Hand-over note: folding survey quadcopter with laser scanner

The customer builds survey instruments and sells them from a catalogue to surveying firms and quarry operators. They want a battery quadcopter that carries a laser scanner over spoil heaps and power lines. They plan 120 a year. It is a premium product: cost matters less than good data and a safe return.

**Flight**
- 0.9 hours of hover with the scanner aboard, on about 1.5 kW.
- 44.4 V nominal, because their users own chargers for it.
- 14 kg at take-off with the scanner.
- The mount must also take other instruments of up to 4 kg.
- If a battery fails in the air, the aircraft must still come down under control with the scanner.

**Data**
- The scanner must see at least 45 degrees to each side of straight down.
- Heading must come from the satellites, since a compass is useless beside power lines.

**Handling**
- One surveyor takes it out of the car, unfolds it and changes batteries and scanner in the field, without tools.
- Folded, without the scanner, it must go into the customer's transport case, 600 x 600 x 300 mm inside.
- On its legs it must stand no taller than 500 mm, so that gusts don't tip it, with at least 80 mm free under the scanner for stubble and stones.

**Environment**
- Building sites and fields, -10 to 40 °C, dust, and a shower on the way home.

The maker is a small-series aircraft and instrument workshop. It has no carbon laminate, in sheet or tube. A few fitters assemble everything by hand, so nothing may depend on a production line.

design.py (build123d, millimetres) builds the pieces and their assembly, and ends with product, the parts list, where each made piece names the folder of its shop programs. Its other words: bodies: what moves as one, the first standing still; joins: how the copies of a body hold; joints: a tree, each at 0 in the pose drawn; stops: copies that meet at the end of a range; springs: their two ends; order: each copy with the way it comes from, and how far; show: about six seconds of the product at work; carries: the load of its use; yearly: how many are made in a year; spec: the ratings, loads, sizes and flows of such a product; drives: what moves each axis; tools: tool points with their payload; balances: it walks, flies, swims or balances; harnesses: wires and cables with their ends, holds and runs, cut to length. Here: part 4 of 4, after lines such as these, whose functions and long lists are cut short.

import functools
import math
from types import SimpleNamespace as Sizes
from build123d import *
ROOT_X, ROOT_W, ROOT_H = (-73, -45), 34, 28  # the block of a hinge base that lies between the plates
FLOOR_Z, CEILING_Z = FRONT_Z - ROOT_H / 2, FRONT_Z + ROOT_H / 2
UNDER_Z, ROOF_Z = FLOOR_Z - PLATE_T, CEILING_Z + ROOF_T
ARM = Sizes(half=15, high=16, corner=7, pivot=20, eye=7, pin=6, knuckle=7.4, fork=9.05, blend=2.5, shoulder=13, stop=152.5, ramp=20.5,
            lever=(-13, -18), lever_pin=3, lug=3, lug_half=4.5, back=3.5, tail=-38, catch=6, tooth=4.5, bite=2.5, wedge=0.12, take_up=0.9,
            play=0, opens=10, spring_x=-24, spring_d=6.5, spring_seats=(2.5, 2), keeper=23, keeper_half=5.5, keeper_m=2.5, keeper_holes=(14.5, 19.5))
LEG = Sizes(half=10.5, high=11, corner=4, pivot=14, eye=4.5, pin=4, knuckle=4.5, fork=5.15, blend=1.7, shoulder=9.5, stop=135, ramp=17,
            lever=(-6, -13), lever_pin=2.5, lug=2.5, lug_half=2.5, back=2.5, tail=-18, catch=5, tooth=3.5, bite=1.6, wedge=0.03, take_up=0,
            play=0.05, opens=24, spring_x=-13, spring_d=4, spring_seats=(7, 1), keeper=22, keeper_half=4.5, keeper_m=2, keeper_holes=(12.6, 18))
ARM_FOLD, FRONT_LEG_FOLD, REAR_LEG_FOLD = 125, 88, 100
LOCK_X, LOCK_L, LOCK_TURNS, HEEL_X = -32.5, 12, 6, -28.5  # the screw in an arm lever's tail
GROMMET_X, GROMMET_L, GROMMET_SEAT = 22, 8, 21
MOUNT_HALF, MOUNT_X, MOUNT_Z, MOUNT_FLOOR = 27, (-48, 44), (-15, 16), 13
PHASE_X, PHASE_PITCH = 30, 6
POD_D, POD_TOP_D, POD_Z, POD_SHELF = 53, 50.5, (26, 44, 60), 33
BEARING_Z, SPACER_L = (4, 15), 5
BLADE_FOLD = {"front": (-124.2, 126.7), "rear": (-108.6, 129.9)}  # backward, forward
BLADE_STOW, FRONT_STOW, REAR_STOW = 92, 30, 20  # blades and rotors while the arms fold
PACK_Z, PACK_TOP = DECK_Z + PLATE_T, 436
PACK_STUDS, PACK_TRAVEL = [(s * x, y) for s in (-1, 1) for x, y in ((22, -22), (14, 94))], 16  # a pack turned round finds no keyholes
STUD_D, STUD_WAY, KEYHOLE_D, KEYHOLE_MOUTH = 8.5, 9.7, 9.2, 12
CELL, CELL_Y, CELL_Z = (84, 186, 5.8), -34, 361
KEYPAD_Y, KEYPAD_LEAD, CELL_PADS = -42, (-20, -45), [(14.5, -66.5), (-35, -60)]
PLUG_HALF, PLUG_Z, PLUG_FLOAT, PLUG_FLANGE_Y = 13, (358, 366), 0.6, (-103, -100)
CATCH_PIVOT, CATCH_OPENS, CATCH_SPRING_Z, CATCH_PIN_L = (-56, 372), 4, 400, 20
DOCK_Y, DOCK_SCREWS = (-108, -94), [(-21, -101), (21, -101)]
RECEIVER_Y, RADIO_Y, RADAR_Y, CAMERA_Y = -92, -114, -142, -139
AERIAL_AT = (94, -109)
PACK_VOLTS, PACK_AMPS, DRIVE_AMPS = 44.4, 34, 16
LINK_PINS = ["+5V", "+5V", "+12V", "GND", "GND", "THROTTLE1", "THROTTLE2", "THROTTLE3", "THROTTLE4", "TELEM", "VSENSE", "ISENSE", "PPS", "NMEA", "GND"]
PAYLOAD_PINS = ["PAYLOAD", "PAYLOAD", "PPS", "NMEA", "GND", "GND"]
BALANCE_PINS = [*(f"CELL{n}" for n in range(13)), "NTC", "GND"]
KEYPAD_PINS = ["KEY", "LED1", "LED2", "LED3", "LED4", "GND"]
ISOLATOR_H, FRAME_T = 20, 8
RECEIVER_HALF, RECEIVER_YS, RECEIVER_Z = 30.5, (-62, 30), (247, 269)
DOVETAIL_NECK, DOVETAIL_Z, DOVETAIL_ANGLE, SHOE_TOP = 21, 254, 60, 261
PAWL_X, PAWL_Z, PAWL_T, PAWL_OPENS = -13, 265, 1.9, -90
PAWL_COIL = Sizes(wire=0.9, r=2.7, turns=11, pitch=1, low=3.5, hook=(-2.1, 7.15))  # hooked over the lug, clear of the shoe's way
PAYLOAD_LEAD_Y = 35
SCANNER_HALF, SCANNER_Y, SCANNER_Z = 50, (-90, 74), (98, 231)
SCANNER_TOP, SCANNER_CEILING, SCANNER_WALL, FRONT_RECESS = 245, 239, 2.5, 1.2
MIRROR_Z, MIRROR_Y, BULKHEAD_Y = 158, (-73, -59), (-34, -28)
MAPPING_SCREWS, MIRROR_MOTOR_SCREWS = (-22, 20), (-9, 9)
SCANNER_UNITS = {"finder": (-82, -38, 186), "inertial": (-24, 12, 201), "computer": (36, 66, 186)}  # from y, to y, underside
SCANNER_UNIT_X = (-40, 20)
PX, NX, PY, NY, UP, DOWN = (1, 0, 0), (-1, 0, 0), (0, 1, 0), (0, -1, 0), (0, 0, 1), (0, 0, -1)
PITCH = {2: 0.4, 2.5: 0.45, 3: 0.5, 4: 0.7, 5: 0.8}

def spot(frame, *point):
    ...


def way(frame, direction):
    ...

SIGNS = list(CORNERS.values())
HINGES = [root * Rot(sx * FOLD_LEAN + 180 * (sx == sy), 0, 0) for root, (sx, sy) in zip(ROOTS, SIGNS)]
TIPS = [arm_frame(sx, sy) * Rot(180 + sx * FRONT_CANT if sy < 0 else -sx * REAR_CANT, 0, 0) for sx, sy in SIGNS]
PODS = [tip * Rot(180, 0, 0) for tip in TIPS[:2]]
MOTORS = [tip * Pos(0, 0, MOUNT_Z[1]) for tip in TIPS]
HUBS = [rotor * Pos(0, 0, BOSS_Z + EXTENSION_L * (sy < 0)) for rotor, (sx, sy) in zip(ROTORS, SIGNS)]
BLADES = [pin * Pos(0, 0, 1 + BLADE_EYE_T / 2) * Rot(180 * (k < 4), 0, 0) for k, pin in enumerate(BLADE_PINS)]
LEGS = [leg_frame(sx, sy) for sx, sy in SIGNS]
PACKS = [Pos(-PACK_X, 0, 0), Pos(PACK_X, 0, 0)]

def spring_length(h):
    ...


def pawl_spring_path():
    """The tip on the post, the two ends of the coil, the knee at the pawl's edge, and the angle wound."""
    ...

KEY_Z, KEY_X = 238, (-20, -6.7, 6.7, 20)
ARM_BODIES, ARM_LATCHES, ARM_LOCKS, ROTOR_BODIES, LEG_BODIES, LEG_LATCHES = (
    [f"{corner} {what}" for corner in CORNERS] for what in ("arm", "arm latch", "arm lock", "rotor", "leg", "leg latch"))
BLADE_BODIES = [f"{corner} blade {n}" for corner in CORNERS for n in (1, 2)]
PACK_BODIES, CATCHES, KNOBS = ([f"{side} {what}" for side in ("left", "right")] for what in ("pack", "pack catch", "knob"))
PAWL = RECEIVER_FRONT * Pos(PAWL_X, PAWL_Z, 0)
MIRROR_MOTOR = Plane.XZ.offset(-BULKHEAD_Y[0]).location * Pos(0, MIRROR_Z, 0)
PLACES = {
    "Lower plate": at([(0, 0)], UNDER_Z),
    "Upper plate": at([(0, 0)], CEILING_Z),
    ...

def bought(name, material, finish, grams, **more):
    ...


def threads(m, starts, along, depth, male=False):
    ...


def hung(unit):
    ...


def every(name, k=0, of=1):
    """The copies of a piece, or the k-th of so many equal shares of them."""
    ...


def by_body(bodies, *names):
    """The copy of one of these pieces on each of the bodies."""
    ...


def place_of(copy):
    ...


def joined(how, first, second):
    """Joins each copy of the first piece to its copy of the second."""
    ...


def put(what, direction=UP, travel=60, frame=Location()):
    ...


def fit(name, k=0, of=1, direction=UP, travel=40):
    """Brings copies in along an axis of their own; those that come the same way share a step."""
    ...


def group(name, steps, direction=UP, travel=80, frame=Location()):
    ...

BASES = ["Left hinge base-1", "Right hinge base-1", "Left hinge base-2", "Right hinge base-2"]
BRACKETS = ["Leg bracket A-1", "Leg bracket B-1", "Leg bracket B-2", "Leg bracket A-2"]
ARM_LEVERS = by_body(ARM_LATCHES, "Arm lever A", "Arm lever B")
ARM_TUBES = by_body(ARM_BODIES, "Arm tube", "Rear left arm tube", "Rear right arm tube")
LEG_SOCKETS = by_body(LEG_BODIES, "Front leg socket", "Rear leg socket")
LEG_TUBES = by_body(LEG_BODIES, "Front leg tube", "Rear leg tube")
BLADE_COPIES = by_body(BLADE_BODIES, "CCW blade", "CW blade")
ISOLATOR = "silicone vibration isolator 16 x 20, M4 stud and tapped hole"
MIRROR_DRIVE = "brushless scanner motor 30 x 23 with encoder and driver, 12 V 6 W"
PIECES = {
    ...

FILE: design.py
    "Isolator stud": bought(ISOLATOR, "steel", "blackened steel", 2.4, threads=threads(4, [(0, 0, 0)], DOWN, 7, True)),
    "Isolator nut": bought(ISOLATOR, "steel", "blackened steel", 2.3, threads=threads(4, [(0, 0, ISOLATOR_H)], DOWN, 5.2)),
    "Payload socket": bought("spring-contact connector, flanged, with leads, 6 poles, 60 V 5 A", "PBT", "black plastic", 7),
    "Payload plug": bought("contact block for a spring-contact connector, with leads, 6 poles, 60 V 5 A", "PBT", "black plastic", 5),
    "Lens glass": bought("coated optical window 45 x 1.5", "glass", "clear", 6),
    "Scan window": bought("optical window 1.5 thick, coated for 1550 nm, cut to outline", "glass", "clear", 8),
    "Fold mirror glass": bought("first-surface gold mirror 20 x 14 x 2, flat to a quarter wave", "glass", "chrome", 1.4),
    "Scan mirror": bought("diamond-turned polygon mirror, 4 gold facets, 30 x 14, bore 5, balanced", "aluminium", "chrome", 32,
                          threads=threads(3, [(2.5, 0, (MIRROR_Y[1] - MIRROR_Y[0]) / 2)], PX, 6.5)),
    "Port bung": bought("blanking plug for a 16 mm hole", "rubber", "#b9babc plastic", 1.2),
    "Range finder": bought("pulsed 1550 nm fibre laser range finder, beam at most 4.5 mm wide, Class 1, 12 V 14 W", "aluminium", "black anodised aluminium", 430, threads=hung("finder")),
    "Inertial unit": bought("survey-grade inertial unit, 500 Hz, 12 V 2 W", "aluminium", "#b8892e paint", 200, threads=hung("inertial")),
    "Scanner computer": bought("embedded logging computer, 256 GB, USB-C, 18 to 55 V 8 W", "aluminium", "dark grey paint", 190, threads=hung("computer")),
    "Mapping camera": bought("45 MP mapping camera with 18 mm lens, 12 V 4 W", "aluminium", "black plastic", 380,
                             threads=threads(3, [(x, BULKHEAD_Y[1], MIRROR_Z) for x in MAPPING_SCREWS], PY, 8)),
    "Mirror motor": bought(MIRROR_DRIVE, "steel", "steel", 70, threads=threads(3, [(x, 0, 0) for x in MIRROR_MOTOR_SCREWS], UP, 8)),
    "Mirror shaft": bought(MIRROR_DRIVE, "steel", "steel", 4.5),
    "Scanner keypad": bought("membrane keypad with four keys, 3.3 V", "PET", "#8a8b8d plastic", 2),
}

JOINS = [
    *joined("glue", ARM_TUBES, "Arm socket"), *joined("glue", ARM_TUBES, "Motor mount"), *joined("press", "Pivot bush", "Arm socket"),
    *joined("press", "Arm grommet", "Arm socket"), *joined("press", "Arm pivot", BASES), *joined("press", "Arm lever pin", ARM_LEVERS),
    *joined("press", "Arm lock wing", "Arm lock screw"),
    *joined("glue", "Lamp", "Motor mount"), *joined("glue", "Thermal pad", "Motor mount"),
    *joined("glue", "GNSS antenna", "Antenna cover"), *joined("glue", "Antenna cap", "Antenna cover"),
    *joined("press", "Bearing outer ring", "Motor base"), *joined("press", "Motor shaft", "Bell"),
    *joined("glue", "Stator core", "Motor base"), *joined("glue", "Flux ring", "Bell"), *joined("glue", "Magnet ring", "Flux ring"),
    *joined("press", "Leg pivot", BRACKETS), *joined("press", "Leg lever pin", "Leg lever"),
    *joined("glue", LEG_TUBES, LEG_SOCKETS), *joined("press", "Foot", LEG_TUBES),
    *joined("weld", "Pack case", "Pack base"),  # ultrasonic, its energy director left undrawn
    *joined("press", "Pack insert", "Pack base"),  # knurled and melted in
    *joined("press", "Catch pin", "Catch carrier"),  # it springs in from 3.5, and is drawn as fitted
    *joined("glue", "Cell stack", "Pack base"), *joined("glue", "Cell pad", "Cell stack"),
    *joined("glue", "Catch carrier", "Pack case"),  # a bead of sealant, which also beds the socket and stops the ends of the catch pin
    *joined("solder", "Pack socket", "Pack board"), *joined("glue", "Pack keypad", "Pack case"), *joined("glue", "Cable liner", BASES),
    *joined("glue", "Deck vent", "Upper shell"), *joined("glue", "Lens glass", "Lens ring"), *joined("press", "Keypad grommet", "Scanner lid"),
    *joined("glue", "Pack guide", "Tray"), *joined("glue", "Radio aerial", "Upper plate"),
    *joined("press", "Pawl stop", "Pawl"), *joined("press", "Pawl spring post", "Payload receiver"), *joined("press", "Port bung", "Scanner case"),
    *joined("press", "Unit dowel", "Scanner lid"), *joined("press", "Fold mirror dowel", "Bulkhead"), *joined("glue", "Fold mirror glass", "Fold mirror"),
    *joined("glue", every("Tie mount")[:6], "Lower plate"), *joined("glue", every("Tie mount")[6:], "GNSS receiver"),
    *joined("snap", "Belly grommet", "Belly"), *joined("glue", "Camera window", "Belly"), *joined("glue", ["Payload plug-1", "Scanner keypad-1"], "Scanner lid"),
    *joined("glue", "Key bezel", "Scanner keypad"), *joined("glue", ["Front panel-1", "Window tape-1", "Lens ring-1"], "Scanner case"),
    *joined("glue", ["Window bezel-1", "Scan window-1"], "Window tape"),
]


def joint(name, parent, frame, point, axis, kind="hinge", **more):
    return {"name": name, "type": kind, "on": parent, "moves": name, "at": spot(frame, *point), "axis": way(frame, axis), **more}


def coil(copy, length, start, end):
    return {"copy": copy, "from": [start, spot(place_of(copy), 0, 0, 0)], "to": [end, spot(place_of(copy), 0, 0, length)]}


STOWED_BLADES = {body: BLADE_STOW * (-1) ** k for k, body in enumerate(BLADE_BODIES)}
STOWED_ROTORS = {body: -sx * (FRONT_STOW if sy < 0 else REAR_STOW) for body, (sx, sy) in zip(ROTOR_BODIES, SIGNS)}
UNLOCKED = dict.fromkeys(ARM_LOCKS, LOCK_TURNS * 360)
JOINTS, STOPS, SPRINGS = [], [], []
for k in range(4):
    n = k + 1
    stowed = {**STOWED_BLADES, **STOWED_ROTORS, **UNLOCKED, **({ARM_LATCHES[k - 2]: ARM.opens, ARM_BODIES[k - 2]: ARM_FOLD} if k > 1 else {})}
    for h, frame, body, latch, fold, base, socket, hook, catch, spring in (
            (ARM, HINGES[k], ARM_BODIES[k], ARM_LATCHES[k], ARM_FOLD, BASES[k], f"Arm socket-{n}", ARM_LEVERS[k], f"Arm keeper-{n}", f"Arm spring-{n}"),
            (LEG, LEGS[k], LEG_BODIES[k], LEG_LATCHES[k], FRONT_LEG_FOLD if k < 2 else REAR_LEG_FOLD, BRACKETS[k], LEG_SOCKETS[k],
             f"Leg lever-{n}", f"Leg keeper-{n}", f"Leg spring-{n}")):
        JOINTS += [joint(latch, "airframe", frame, (*h.lever, 0), DOWN, range=[0, h.opens], after=UNLOCKED if h is ARM else {}),
                   joint(body, "airframe", frame, (0, h.pivot, 0), UP, range=[0, fold], after={**(stowed if h is ARM else {}), latch: h.opens},
                         holds_by=[hook, catch] if h is ARM else [f"Leg spring washer-{2 * n}", socket], lifted=h is LEG)]
        STOPS += [{"joint": body, "at": angle, "between": [socket, base]} for angle in (0, fold)] + [{"joint": latch, "at": h.opens, "between": [hook, base]}]
        SPRINGS.append(coil(spring, spring_length(h), "airframe", latch))
    JOINTS.append(joint(ARM_LOCKS[k], ARM_LATCHES[k], place_of(f"Arm lock screw-{n}"), (0, 0, -5), UP, "screw", pitch=PITCH[4], range=[0, LOCK_TURNS * 360]))
    JOINTS.append(joint(ROTOR_BODIES[k], ARM_BODIES[k], MOTORS[k], (0, 0, BEARING_Z[1] - SPACER_L / 2), UP))
    for b in (2 * k, 2 * k + 1):
        span = BLADE_FOLD["front" if k < 2 else "rear"]
        JOINTS.append(joint(BLADE_BODIES[b], ROTOR_BODIES[k], BLADES[b], (0, 0, 0), UP if k in (0, 3) else DOWN, range=span,
                            holds_by=[f"Blade washer-{2 * b + 2}", BLADE_COPIES[b]]))
        STOPS += [{"joint": BLADE_BODIES[b], "at": angle, "between": [BLADE_COPIES[b], f"{stop}-{n}"]}
                  for angle, stop in zip(span, ("Hub cap", "Hub yoke") if k < 2 else ("Bell", "Hub cap"))]
for k in range(2):
    n = k + 1
    JOINTS += [joint(PACK_BODIES[k], "airframe", PACKS[k], (0, 40, PACK_Z), PY, "slide", range=[0, PACK_TRAVEL + (STUD_WAY - STUD_D) / 2],
                     after={CATCHES[k]: CATCH_OPENS}, holds_by=[f"Pack catch-{n}", f"Pack dock-{n}"]),
               joint(CATCHES[k], PACK_BODIES[k], PACKS[k], (0, *CATCH_PIVOT), NX, range=[0, CATCH_OPENS])]
    STOPS += [{"joint": CATCHES[k], "at": angle, "between": [f"Pack catch-{n}", f"Catch carrier-{n}"]} for angle in (0, CATCH_OPENS)]
    SPRINGS.append(coil(f"Arm spring-{n + 4}", spring_length(ARM), CATCHES[k], PACK_BODIES[k]))
    JOINTS.append(joint(KNOBS[k], "airframe", place_of(f"Clamp knob-{n}"), (0, 0, 5), UP, "screw", pitch=PITCH[5], range=[0, 14 * 360], comes_out=True))
JOINTS += [
    joint("pawl", "airframe", PAWL, (0, 0, 1), UP, range=[PAWL_OPENS, 0]),
    joint("scanner", "airframe", Location(), (0, sum(RECEIVER_YS) / 2, DOVETAIL_Z), NY, "slide", range=[0, RECEIVER_YS[1] - RECEIVER_YS[0] + 5], comes_out=True,
          after={"pawl": PAWL_OPENS, **dict.fromkeys(KNOBS, 360)}, holds_by=["Knob stud-1", "Payload shoe-1"]),
    joint("mirror", "scanner", MIRROR_MOTOR, (0, 0, 15), UP),
]
STOPS += [{"joint": "pawl", "at": angle, "between": ["Pawl stop-1", "Payload receiver-1"]} for angle in (PAWL_OPENS, 0)]
SPRINGS.append({"copy": "Pawl spring-1", "from": ["airframe", spot(PAWL, *pawl_spring_path()[0])], "to": ["pawl", spot(PAWL, *PAWL_COIL.hook, 0.3)]})


def motor_steps(k):
    def part(name, direction=UP):
        return put(every(name, k, 4), direction, 45, MOTORS[k])

    def below(*names):
        return put(list(names), DOWN, 30, MOTORS[k])
    low, high = 2 * k + 1, 2 * k + 2
    rotor = part("Bell") + part("Motor shaft") + part("Flux ring", DOWN) + part("Magnet ring", DOWN)
    return (part("Motor base") + below(f"Bearing outer ring-{high}", f"Bearing inner ring-{high}") + below(f"Outer spacer-{high}") + part("Inner spacer", DOWN)
            + below(f"Bearing outer ring-{low}", f"Bearing inner ring-{low}") + put([f"Stator core-{k + 1}", f"Stator winding-{k + 1}"], UP, 30, MOTORS[k])
            + group(f"bell {k + 1}", rotor, UP, 40, MOTORS[k]) + part("Shaft retainer", DOWN) + part("Retainer screw", DOWN) + below(f"Outer spacer-{low}"))


def base_steps(corners, direction):
    return [step for k in corners for step in group(f"base {k + 1}", put([BASES[k]]) + fit("Cable liner", k, 4, DOWN), direction, 60)]


def arm_steps(k):
    def part(name, direction=UP, travel=40):
        return fit(name, k, 4, direction, travel)
    arm = (part("Arm socket") + part("Pivot bush") + part("Arm keeper", NY) + part("Arm keeper screw") + put([ARM_TUBES[k]], PX, 60, TIPS[k])
           + part("Root rivet") + part("Motor mount", PX, 60) + part("Rivet") + part("Lamp") + group(f"motor {k + 1}", motor_steps(k), UP, 30, MOTORS[k])
           + part("Motor screw") + part("Thermal pad", DOWN) + part("Drive board") + part("Drive screw") + part("Arm grommet", DOWN))
    return (group(f"arm {k + 1}", arm, PX, 40, HINGES[k]) + put(every("Arm spring washer", k, 4), PY, 20, HINGES[k])
            + part("Arm pivot", DOWN if k in (1, 2) else UP, 45) + put([f"Arm spring-{k + 1}"], NY, 20, HINGES[k])
            + put([ARM_LEVERS[k]], NY, 20, HINGES[k]) + part("Arm lever pin", DOWN if k in (1, 2) else UP) + part("Arm lock screw", UP, 15)
            + part("Arm lock wing", UP, 15))


def propeller_steps(k):
    washers = every("Blade washer", k, 4)

    def part(names):
        return put(every(names, k, 4) if isinstance(names, str) else names, UP, 45, HUBS[k])
    return (fit("Hub extension", k, 2) if k < 2 else []) + (
        part("Hub yoke") + part("Hub block") + part("Blade sleeve") + part(washers[::2]) + part(BLADE_COPIES[2 * k:2 * k + 2]) + part(washers[1::2])
        + part("Blade spring washer") + part("Hub cap") + part("Blade screw") + fit("Front hub screw" if k < 2 else "Rear hub screw", k % 2, 2))


def leg_steps(k):
    leg = (put([LEG_SOCKETS[k]]) + put([LEG_TUBES[k]], PX, 40, LEGS[k]) + fit("Foot", k, 4, DOWN) + fit("Leg keeper", k, 4, NY) + fit("Leg keeper screw", k, 4))
    outward = UP if way(LEGS[k], UP)[0] * SIGNS[k][0] > 0 else DOWN
    return (group(f"leg {k + 1}", leg, PX, 30, LEGS[k]) + put(every("Leg spring washer", k, 4), PY, 15, LEGS[k]) + fit("Leg pivot", k, 4, outward)
            + fit("Leg spring", k, 4, UP, 15) + fit("Leg lever", k, 4, NY, 15) + fit("Leg lever pin", k, 4, outward, 25))


def pack_steps(k):
    def part(name, direction=UP, travel=100):
        return fit(name, k, 2, direction, travel)
    hook = f"Pack catch-{k + 1}"
    catch = part("Catch carrier") + put([f"Arm spring-{k + 5}"], NY) + [{"put": [hook], "path": [[0, -4, 0], [0, 0, 75]]}] + part("Catch pin")
    steps = (part("Pack base") + part("Pack insert") + part("Pack stud", DOWN) + group(f"pack board {k + 1}", part("Pack board") + part("Pack socket"))
             + part("Pack board screw") + group(f"catch {k + 1}", catch) + part("Carrier screw") + part("Cell stack") + part("Cell pad")
             + group(f"pack case {k + 1}", part("Pack case") + part("Pack keypad"), UP, 100))
    return [{"group": f"pack {k + 1}", "steps": steps}, {"put": [f"@pack {k + 1}"], "path": [[0, PACK_TRAVEL, 0], [0, 0, 80]]}]


SCANNER_STEPS = (
    put("Scanner lid") + put("Unit dowel") + put("Keypad grommet", NY) + put("Scanner keypad", NY) + put("Key bezel", NY)
    + put(["Range finder-1", "Inertial unit-1", "Scanner computer-1"], DOWN)
    + group("scan head", put("Bulkhead") + put("Fold mirror dowel", PY) + put(["Mirror motor-1", "Mirror shaft-1"], NY) + fit("Mirror motor screw")
            + put("Mapping camera", PY) + fit("Camera screw") + put("Scan mirror", NY) + fit("Mirror set screw")
            + group("fold mirror", put("Fold mirror") + fit("Fold mirror glass"), NY) + fit("Fold mirror screw"), DOWN)
    + fit("Unit screw") + put("Payload shoe") + fit("Shoe screw") + put("Payload plug")
    + group("scanner case", put("Scanner case") + fit("Front panel") + fit("Window tape") + fit("Window bezel") + fit("Scan window")
            + put("Lens ring", DOWN) + put("Lens glass", DOWN), DOWN, 150)
    + fit("Case screw") + fit("Port bung"))
ORDER = (
    put("Lower plate") + [step for pair in range(3) for step in fit("Tie mount", pair, 4)] + put("Side rail") + put("Frame standoff")
    + put(["GNSS receiver-1", "Nose camera-1"]) + fit("Tie mount", 3, 4) + fit("Lower plate screw")
    + put("Board standoff") + fit("Standoff screw") + put("Board damper") + fit("Damper screw") + fit("Belly standoff") + fit("Captive pin") + fit("Post screw")
    + base_steps((0, 1), UP) + fit("Lower hinge screw") + put("Leg pad", DOWN) + put(BRACKETS[:2], DOWN) + put("Leg stay") + fit("Front bracket screw")
    + group("belly", put("Belly") + fit("Camera window") + put("Belly grommet"), DOWN, 120)
    + group("cradle", put("Payload receiver") + put(["V frame-1", "Rear hanger-1"]) + fit("Cradle screw") + put("Payload socket", PY) + fit("Socket screw")
            + put("Cradle plate") + [step for n in range(1, 5) for step in put([f"Isolator {part}-{n}" for part in ("stud", "rubber", "nut")])], DOWN)
    + fit("Isolator screw") + fit("Captive washer", travel=10) + fit("Captive screw", travel=15)
    + put(["Power board-1", "Flight board-1"]) + fit("Board screw") + put("Corner block")
    + group("roof", put("Upper plate") + put(["Radio-1", "Radar-1"]) + fit("Radio screw")
            + [step for k in range(2) for step in group(f"dock {k + 1}", fit("Pack dock", k, 2) + fit("Pack plug", k, 2, DOWN))]
            + fit("Dock screw") + put("Radio aerial"))
    + fit("Upper hinge screw") + fit("Upper plate screw") + fit("Belly screw") + put("Riser", DOWN) + base_steps((2, 3), DOWN) + fit("Corner bolt", travel=90)
    + group("keel", put("Keel") + put(BRACKETS[2:], DOWN) + fit("Rear bracket screw"), DOWN) + fit("Keel screw")
    + [step for k in range(4) for step in arm_steps(k)]
    + [step for k in range(2) for step in group(f"pod {k + 1}", fit("Antenna cover", k, 2) + fit("GNSS antenna", k, 2) + fit("Antenna cap", k, 2), UP, 50, PODS[k])]
    + fit("Mount lid") + fit("Lid screw")
    + group("top", put("Upper shell") + put("Deck vent") + put("Hood") + fit("Hood screw"), UP, 170)
    + group("tray", put("Tray") + put("Pack guide")) + fit("Tray screw")
    + [step for k in range(4) for step in leg_steps(k)]
    + group("payload", SCANNER_STEPS, NY, 250) + fit("Knob stud", travel=14) + fit("Clamp knob", travel=14)
    + fit("Pawl spring post") + group("pawl", fit("Pawl") + fit("Pawl stop"), NY, 30) + fit("Pawl sleeve") + fit("Pawl spring") + fit("Pawl screw")
    + [step for k in range(4) for step in propeller_steps(k)] + pack_steps(0) + pack_steps(1))

# ---------------------------------------------------------------- wiring
#   Each has a 60 A fuse ahead of its 60 A connector, AWG10 and XT90, and reports its cells and faults to the flight board through an optocoupler.
#   A pack takes charge, and with it the rotors' braking current, once it is within 0.5 V of the bus.
#   Each pack's key switches its own minus pole; that is the stop on the ground. In flight the drives stop when their throttle signal ends.
# Rotors: one drive board in each motor mount, which holds its motor to 16 A, and 32 A at the peak (27 A from the bus), and feeds the lamp.
#   Each hangs on its own 25 A fuse (AWG14, XT60), with throttle and telemetry beside the pair.
#   The drive boards are varnished, all but their plugs, since the rear motors drain onto them.
# 12 V 1 A from the power board: radar and radio, which gives the nose camera its 5 V. 5 V 1 A from two converters: flight board and satellite receiver.
#   The three converters start a second after the key, when the pack has filled the bus and joined it.
# Payload: the bus through a switch that follows the 12 V rail and a 2 A fuse, with time pulse and position;
#   the scanner's computer gives 12 V to its units and to the mirror motor.
ROOFED = "Upper plate screw-1"


def header(board, ref, **more):
    return {"board": board, "ref": ref, **more}


def terminal(copy, by, point, out, row=PY, frame=Location(), **more):
    return {"on": copy, "by": by, "at": spot(frame, *point), "out": way(frame, out), "row": way(frame, row), **more}


def pin_to_pin(nets, first, second, size="AWG28", amps=0.3):
    """Supply wires are red, returns black and signals white."""
    colours = ["black" if net == "GND" else "red" if net.startswith(("+", "BUS", "BAT", "PA")) else "white" for net in nets]
    return [[net, f"{first}.{n}", f"{second}.{n}", f"{size} silicone {colour}", amps if colour != "white" or size != "AWG28" else 0.01]
            for n, (net, colour) in enumerate(zip(nets, colours), 1)]


def coax(first, second):
    return {"kind": "coax 1.13", "d": 1.13, "from": first, "to": second, "amps": 0.05}


def lead(name, after, first, length, points, second, nets=None, cover=None, **wire):
    """A harness of one run: wires pin to pin, or a coaxial cable."""
    run = ["a", length, *points, "b"]
    return {"name": name, "after": after, "ends": {"a": first, "b": second}, "runs": [{"via": run, "cover": cover} if cover else run],
            **({"wires": pin_to_pin(nets, "a", "b", **wire)} if nets else {"cables": [coax("a", "b")]})}


def arm_harness(k):
    """The grommet grips it in the arm; the slack for the fold lies in a bow inside the body."""
    (sx, sy), n, hinge, tip = SIGNS[k], k + 1, HINGES[k], TIPS[k]
    late, keyed = {"after": f"Arm pivot-{n}"}, {"keyed": "each lead reaches only its own socket"}
    bow = [(54, -110, 331), (32, -84, 327), (33, -58, 327), (58, -40, 327)] if sy < 0 else [(56, 112, 264), (40, 88, 273), (36, 80, 295)]
    through_hinge = [spot(hinge, x, 0, 0) for x in (0, -40, ROOT_X[0])]
    harness = {
        "name": ARM_BODIES[k].capitalize(), "after": f"Drive screw-{4 * n}",
        "ends": {"bus": header("Power board-1", f"J{n}", **late, **keyed), "signal": header("Power board-1", f"J{n + 4}", **late, **keyed),
                 "supply": header(f"Drive board-{n}", "J1"), "throttle": header(f"Drive board-{n}", "J2")},
        "holds": {"grommet": {"by": f"Arm grommet-{n}", "at": spot(hinge, GROMMET_X + GROMMET_L / 2, 0, 0), "along": way(hinge, PX), "after": f"Arm grommet-{n}"},
                  "tie": {"tie": f"Tie mount-{n}", "at": spot(place_of(f"Tie mount-{n}"), 0, 0, 8), "along": PY, **late}},
        "runs": [{"via": ["grommet", 251 if sy < 0 else 226, *through_hinge, *((sx * x, y, z) for x, y, z in bow), "tie"], "cover": "braid"},
                 ["grommet", 329, spot(tip, -60, 0, -2), spot(tip, -40, 0, -5), "supply"],
                 {"via": ["grommet", 324, spot(tip, -60, 6, 2), spot(tip, -42, 7, 2), "throttle"], "cover": "twisted"},
                 ["tie", 58, "bus"] if sy < 0 else ["tie", 63, (sx * 36, 141, 320), "bus"],
                 ["tie", 75, "signal"] if sy < 0 else ["tie", 50, (sx * 25, 127, 320), "signal"]],
        "wires": pin_to_pin(["GND", f"BUS{n}>BUS"], "bus", "supply", "AWG14", DRIVE_AMPS) + pin_to_pin([f"THROTTLE{n}>THROTTLE", "TELEM", "GND"], "signal", "throttle", amps=0.01),
    }
    if sy < 0:
        harness["ends"].update(antenna=terminal(f"GNSS antenna-{n}", "U.FL", (0, 0, POD_SHELF - 1.2), DOWN, frame=PODS[k], exit=way(tip, NX)),
                               receiver=terminal("GNSS receiver-1", "U.FL", (sx * 16, -76, FLOOR_Z + 14), UP, exit=(-sx, 0, 0), **late, **keyed))
        harness["runs"] += [["grommet", 374, spot(tip, -60, -6, -4), spot(tip, -40, -6, -10), spot(tip, -20, -16, -18), spot(tip, -14, 0, -28), "antenna"],
                            {"via": ["grommet", 201, *through_hinge, (sx * 50, -106, 341), (sx * 20, -112, 341), (sx * 6, -102, 339), "coax tie"], "cover": "braid"},
                            ["coax tie", 19, "receiver"]]
        harness["holds"]["coax tie"] = {"tie": f"Tie mount-{n + 6}", "at": spot(place_of(f"Tie mount-{n + 6}"), 0, 0, 5.5), "along": PY, **late}
        harness["cables"] = [coax("antenna", "receiver")]
    return harness


def tip_leads(k):
    board, after = f"Drive board-{k + 1}", f"Drive screw-{4 * k + 4}"
    phases = terminal(f"Stator winding-{k + 1}", "lead", (PHASE_X, 0, 7.5), DOWN, NY, MOTORS[k], pitch=PHASE_PITCH)
    lamp = terminal(f"Lamp-{k + 1}", "lead", (MOUNT_X[1] - 4, 0, 0), NX, frame=TIPS[k], pitch=1.5)
    return [lead(f"Motor {k + 1}", after, phases, 14, [], header(board, "J3", out=way(TIPS[k], UP)), ["PHASE_U", "PHASE_V", "PHASE_W"], size="AWG16", amps=13),
            lead(f"Lamp {k + 1}", after, lamp, 80, [spot(TIPS[k], 15, -8, -3), spot(TIPS[k], -20, -14, -7)], header(board, "J4"), ["+12V", "GND"], amps=0.05)]


def pack_leads(k):
    n, sx, pack = k + 1, SIGNS[k][0], PACKS[k]
    board, cells = f"Pack board-{n}", f"Cell stack-{n}"

    def tab(x, z):
        return terminal(cells, "lead", (x, CELL_Y, z), NY, PX, pack, pitch=1.25)

    def dock(x, pitch):
        return terminal(f"Pack plug-{n}", "solder", (x, DOCK_Y[0], sum(PLUG_Z) / 2), NY, PX, pack, pitch=pitch)
    keyed = {"keyed": "each lead reaches only its own socket"}
    feed = {"name": f"Pack feed {n}", "after": ROOFED,
            "ends": {"dock": dock(0, 8), "inlet": header("Power board-1", f"J{n + 8}", **keyed)},
            "holds": {"tie": {"tie": f"Tie mount-{n + 4}", "at": spot(place_of(f"Tie mount-{n + 4}"), 0, 0, 10), "along": PY}},
            "runs": [{"via": ["dock", 165, (sx * 48, -131, 351), (sx * 39, -120, 335), (sx * 42, -90, 336), (sx * 42, -55, 338), "tie", 46, "inlet"],
                      "cover": "twisted"}],
            "wires": pin_to_pin(["GND", "PACKS"], "dock", "inlet", "AWG10", PACK_AMPS)}
    return [feed,
            lead(f"Pack data {n}", ROOFED, dock(-sx * 11, 1.5), 135, [(sx * 40, -118, 354), (sx * 33, -108, 344), (sx * 29, -55, 344), (sx * 24, -30, 346)],
                 header("Flight board-1", f"J{n + 4}", **keyed), [f"DATA{n}", "GND"], cover="twisted", amps=0.01),
            lead(f"Cells plus {n}", cells, tab(CELL_PADS[0][0], 396), 57, [spot(pack, CELL_PADS[0][0], -60, 390)],
                 header(board, "J1"), ["BAT_UNFUSED"], size="AWG10", amps=PACK_AMPS),
            lead(f"Cells minus {n}", cells, tab(CELL_PADS[1][0], 394), 48, [spot(pack, CELL_PADS[1][0], -55, 389)],
                 header(board, "J2"), ["GND"], size="AWG10", amps=PACK_AMPS),
            lead(f"Cell taps {n}", cells, tab(24, 384), 19, [], header(board, "J4"), BALANCE_PINS, amps=0.01),
            lead(f"Heater {n}", cells, tab(-35, 381), 15, [], header(board, "J6"), ["BAT_HEATER", "HEATER"], size="AWG26", amps=0.75),
            lead(f"Pack keypad {n}", cells, terminal(f"Pack keypad-{n}", "lead", (*KEYPAD_LEAD, PACK_TOP), DOWN, PX, pack, pitch=1), 120,
                 [spot(pack, -22, -45, 418), spot(pack, -25, -70, 404), spot(pack, -22, -68, 388), spot(pack, -20, -48, 384)], header(board, "J5"), KEYPAD_PINS, amps=0.02)]


def scanner_lead(name, copy, by, point, out, length, points, z, nets, cover=None):
    plug = f"JST GH {len(nets)}"
    first = terminal(copy, by or plug, point, out, PX if out == PY else PY, **({"pitch": 0.7 if out == PY else 1} if by else {}))
    return lead(name, "Payload plug-1", first, length, points, terminal("Scanner computer-1", plug, (SCANNER_UNIT_X[1], 51, z), PX), nets, cover)


HARNESSES = [
    *(harness for k in range(4) for harness in (arm_harness(k), *tip_leads(k))), *pack_leads(0), *pack_leads(1),
    lead("Flight link", "Board screw-1", header("Power board-1", "J11"), 78, [(0, 55, 343), (0, 18, 343)], header("Flight board-1", "J1"), LINK_PINS, amps=0.75),
    lead("Receiver", "Board screw-1", header("Flight board-1", "J2"), 40, [(-8, -50, 340)],
         terminal("GNSS receiver-1", "JST GH 5", (-10, RECEIVER_Y + 22, 326), PY, NX), ["+5V", "GNSS_TX", "GNSS_RX", "PPS", "GND"]),
    lead("Payload", "Board screw-1", header("Power board-1", "J12"), 90, [(0, 38, 326), (0, PAYLOAD_LEAD_Y, 312), (10, 37, 288)],
         terminal("Payload socket-1", "lead", (0, RECEIVER_YS[1] + 7, SHOE_TOP), UP, PX, pitch=1), PAYLOAD_PINS, "braid", amps=0.4),
    lead("Radio", ROOFED, header("Flight board-1", "J3"), 105, [(20, -55, 343), (28, -105, 343), (29, -118, 348)],
         terminal("Radio-1", "JST GH 4", (19, -118, 356), PX), ["+12V", "RADIO_TX", "RADIO_RX", "GND"], amps=0.6),
    lead("Radar", ROOFED, header("Flight board-1", "J4"), 135, [(-20, -55, 343), (-28, -105, 343), (-32, -124, 346), (-30, -126, 364)],
         terminal("Radar-1", "JST GH 3", (-22, RADAR_Y + 1, 372), PY, PX), ["+12V", "RADAR_RX", "GND"], amps=0.2),
    lead("Nose camera", "Nose camera-1", terminal("Nose camera-1", "JST GH 5", (0, CAMERA_Y + 6, 335), PY, PX), 50, [(-12, -122, 336), (-27, -119, 345)],
         terminal("Radio-1", "JST GH 5", (-19, -118, 356), NX, after=ROOFED), ["+5V", "D+", "D-", "SYNC", "GND"], amps=0.2),
    *(lead(f"Aerial {k + 1}", ROOFED, terminal(f"Radio aerial-{k + 1}", "lead", (sx * (AERIAL_AT[0] - 3.6), AERIAL_AT[1], 371), (-sx, 0, 0)), 80, [(sx * 60, -112, 372)],
           terminal("Radio-1", "U.FL", (sx * 16, -110, ROOF_Z + 14), UP, exit=(sx, 0, 0), keyed="either aerial may take either socket")) for k, sx in enumerate((-1, 1))),
    lead("Scanner inlet", "Payload plug-1", terminal("Payload plug-1", "lead", (0, 24, SCANNER_TOP), DOWN, PX, pitch=1.5), 50, [(0, 22, 222)],
         terminal("Scanner computer-1", "JST GH 6", (0, SCANNER_UNITS["computer"][0], 205), NY, PX), PAYLOAD_PINS, amps=0.4),
    scanner_lead("Scanner keypad", "Scanner keypad-1", "lead", (24, SCANNER_Y[0] + 2, KEY_Z - 2), PY, 155, [(25, -78, 235), (36, -50, 233), (36, 35, 232)], 231,
                 ["KEY1", "KEY2", "KEY3", "KEY4", "GND"], "braid"),
    scanner_lead("Range finder", "Range finder-1", None, (SCANNER_UNIT_X[1], -60, 222), PX, 130, [(36, -45, 222), (36, 35, 222)], 222,
                 ["+12V", "+12V", "TX+", "TX-", "RX+", "RX-", "SYNC", "GND", "GND"]),
    scanner_lead("Inertial unit", "Inertial unit-1", None, (SCANNER_UNIT_X[1], -6, 213), PX, 75, [(35, 8, 213), (35, 38, 213)], 213,
                 ["+12V", "TX+", "TX-", "RX+", "RX-", "PPS", "GND"]),
    scanner_lead("Mirror motor", "Mirror motor-1", "lead", (15, -45, MIRROR_Z), PX, 140, [(32, -42, 166), (35, -25, 190), (35, 35, 204)], 204,
                 ["+12V", "SPEED", "ENC_A", "ENC_B", "INDEX", "GND"]),
    scanner_lead("Mapping camera", "Mapping camera-1", None, (32, 20, 172), UP, 50, [(35, 35, 191)], 195, ["+12V", "+12V", "D+", "D-", "TRIGGER", "EVENT", "GND", "GND"]),
]

product = {
    "name": "Folding survey quadcopter with laser scanner",
    "yearly": 120,
    "pieces": PIECES,
    "bodies": {body: by_body([body], *PLACES) for body in ["airframe", *(j["moves"] for j in JOINTS)]},
    "joins": JOINS,
    "joints": JOINTS,
    "stops": STOPS,
    "springs": SPRINGS,
    # 100 rpm/V gives 0.095 N m/A: 16 A without end, 32 A at the peak
    "drives": [*({"joint": body, "by": [f"Stator core-{k + 1}", f"Magnet ring-{k + 1}"], "rated": 1.5, "peak": 3, "speed": 3800 * 6} for k, body in enumerate(ROTOR_BODIES)),
               {"joint": "mirror", "by": ["Mirror motor-1", "Mirror shaft-1"], "rated": 0.01, "peak": 0.03, "speed": 4500 * 6}],
    "tools": [{"on": "Payload receiver-1", "at": [0, sum(RECEIVER_YS) / 2, RECEIVER_Z[0]], "payload_kg": 4}],
    "carries": [{"on": ["Payload receiver-1"], "newtons": 60}],
    "balances": True,
    "harnesses": HARNESSES,
    "order": ORDER,
    "show": [
        {"move": {**{body: sx * 1800 + STOWED_ROTORS[body] for body, (sx, _) in zip(ROTOR_BODIES, SIGNS)}, "mirror": 2160},
         "seconds": 3, "steady": True, "light": True},
        {"move": {**STOWED_BLADES, **UNLOCKED}, "seconds": 0.8},
        {"move": {**dict.fromkeys(ARM_LATCHES, ARM.opens), **dict.fromkeys(LEG_LATCHES, LEG.opens)}, "seconds": 0.3},
        {"move": {**dict.fromkeys(ARM_BODIES[:2], ARM_FOLD), **dict.fromkeys(LEG_BODIES[:2], FRONT_LEG_FOLD)}, "seconds": 1.2},
        {"move": {**dict.fromkeys(ARM_BODIES[2:], ARM_FOLD), **dict.fromkeys(LEG_BODIES[2:], REAR_LEG_FOLD)}, "seconds": 1.2},
    ],
    "spec": {"grams": 14700, "size": [None, None, 440], "volts": 44.4, "watts": 1500, "run_hours": 0.9},
}
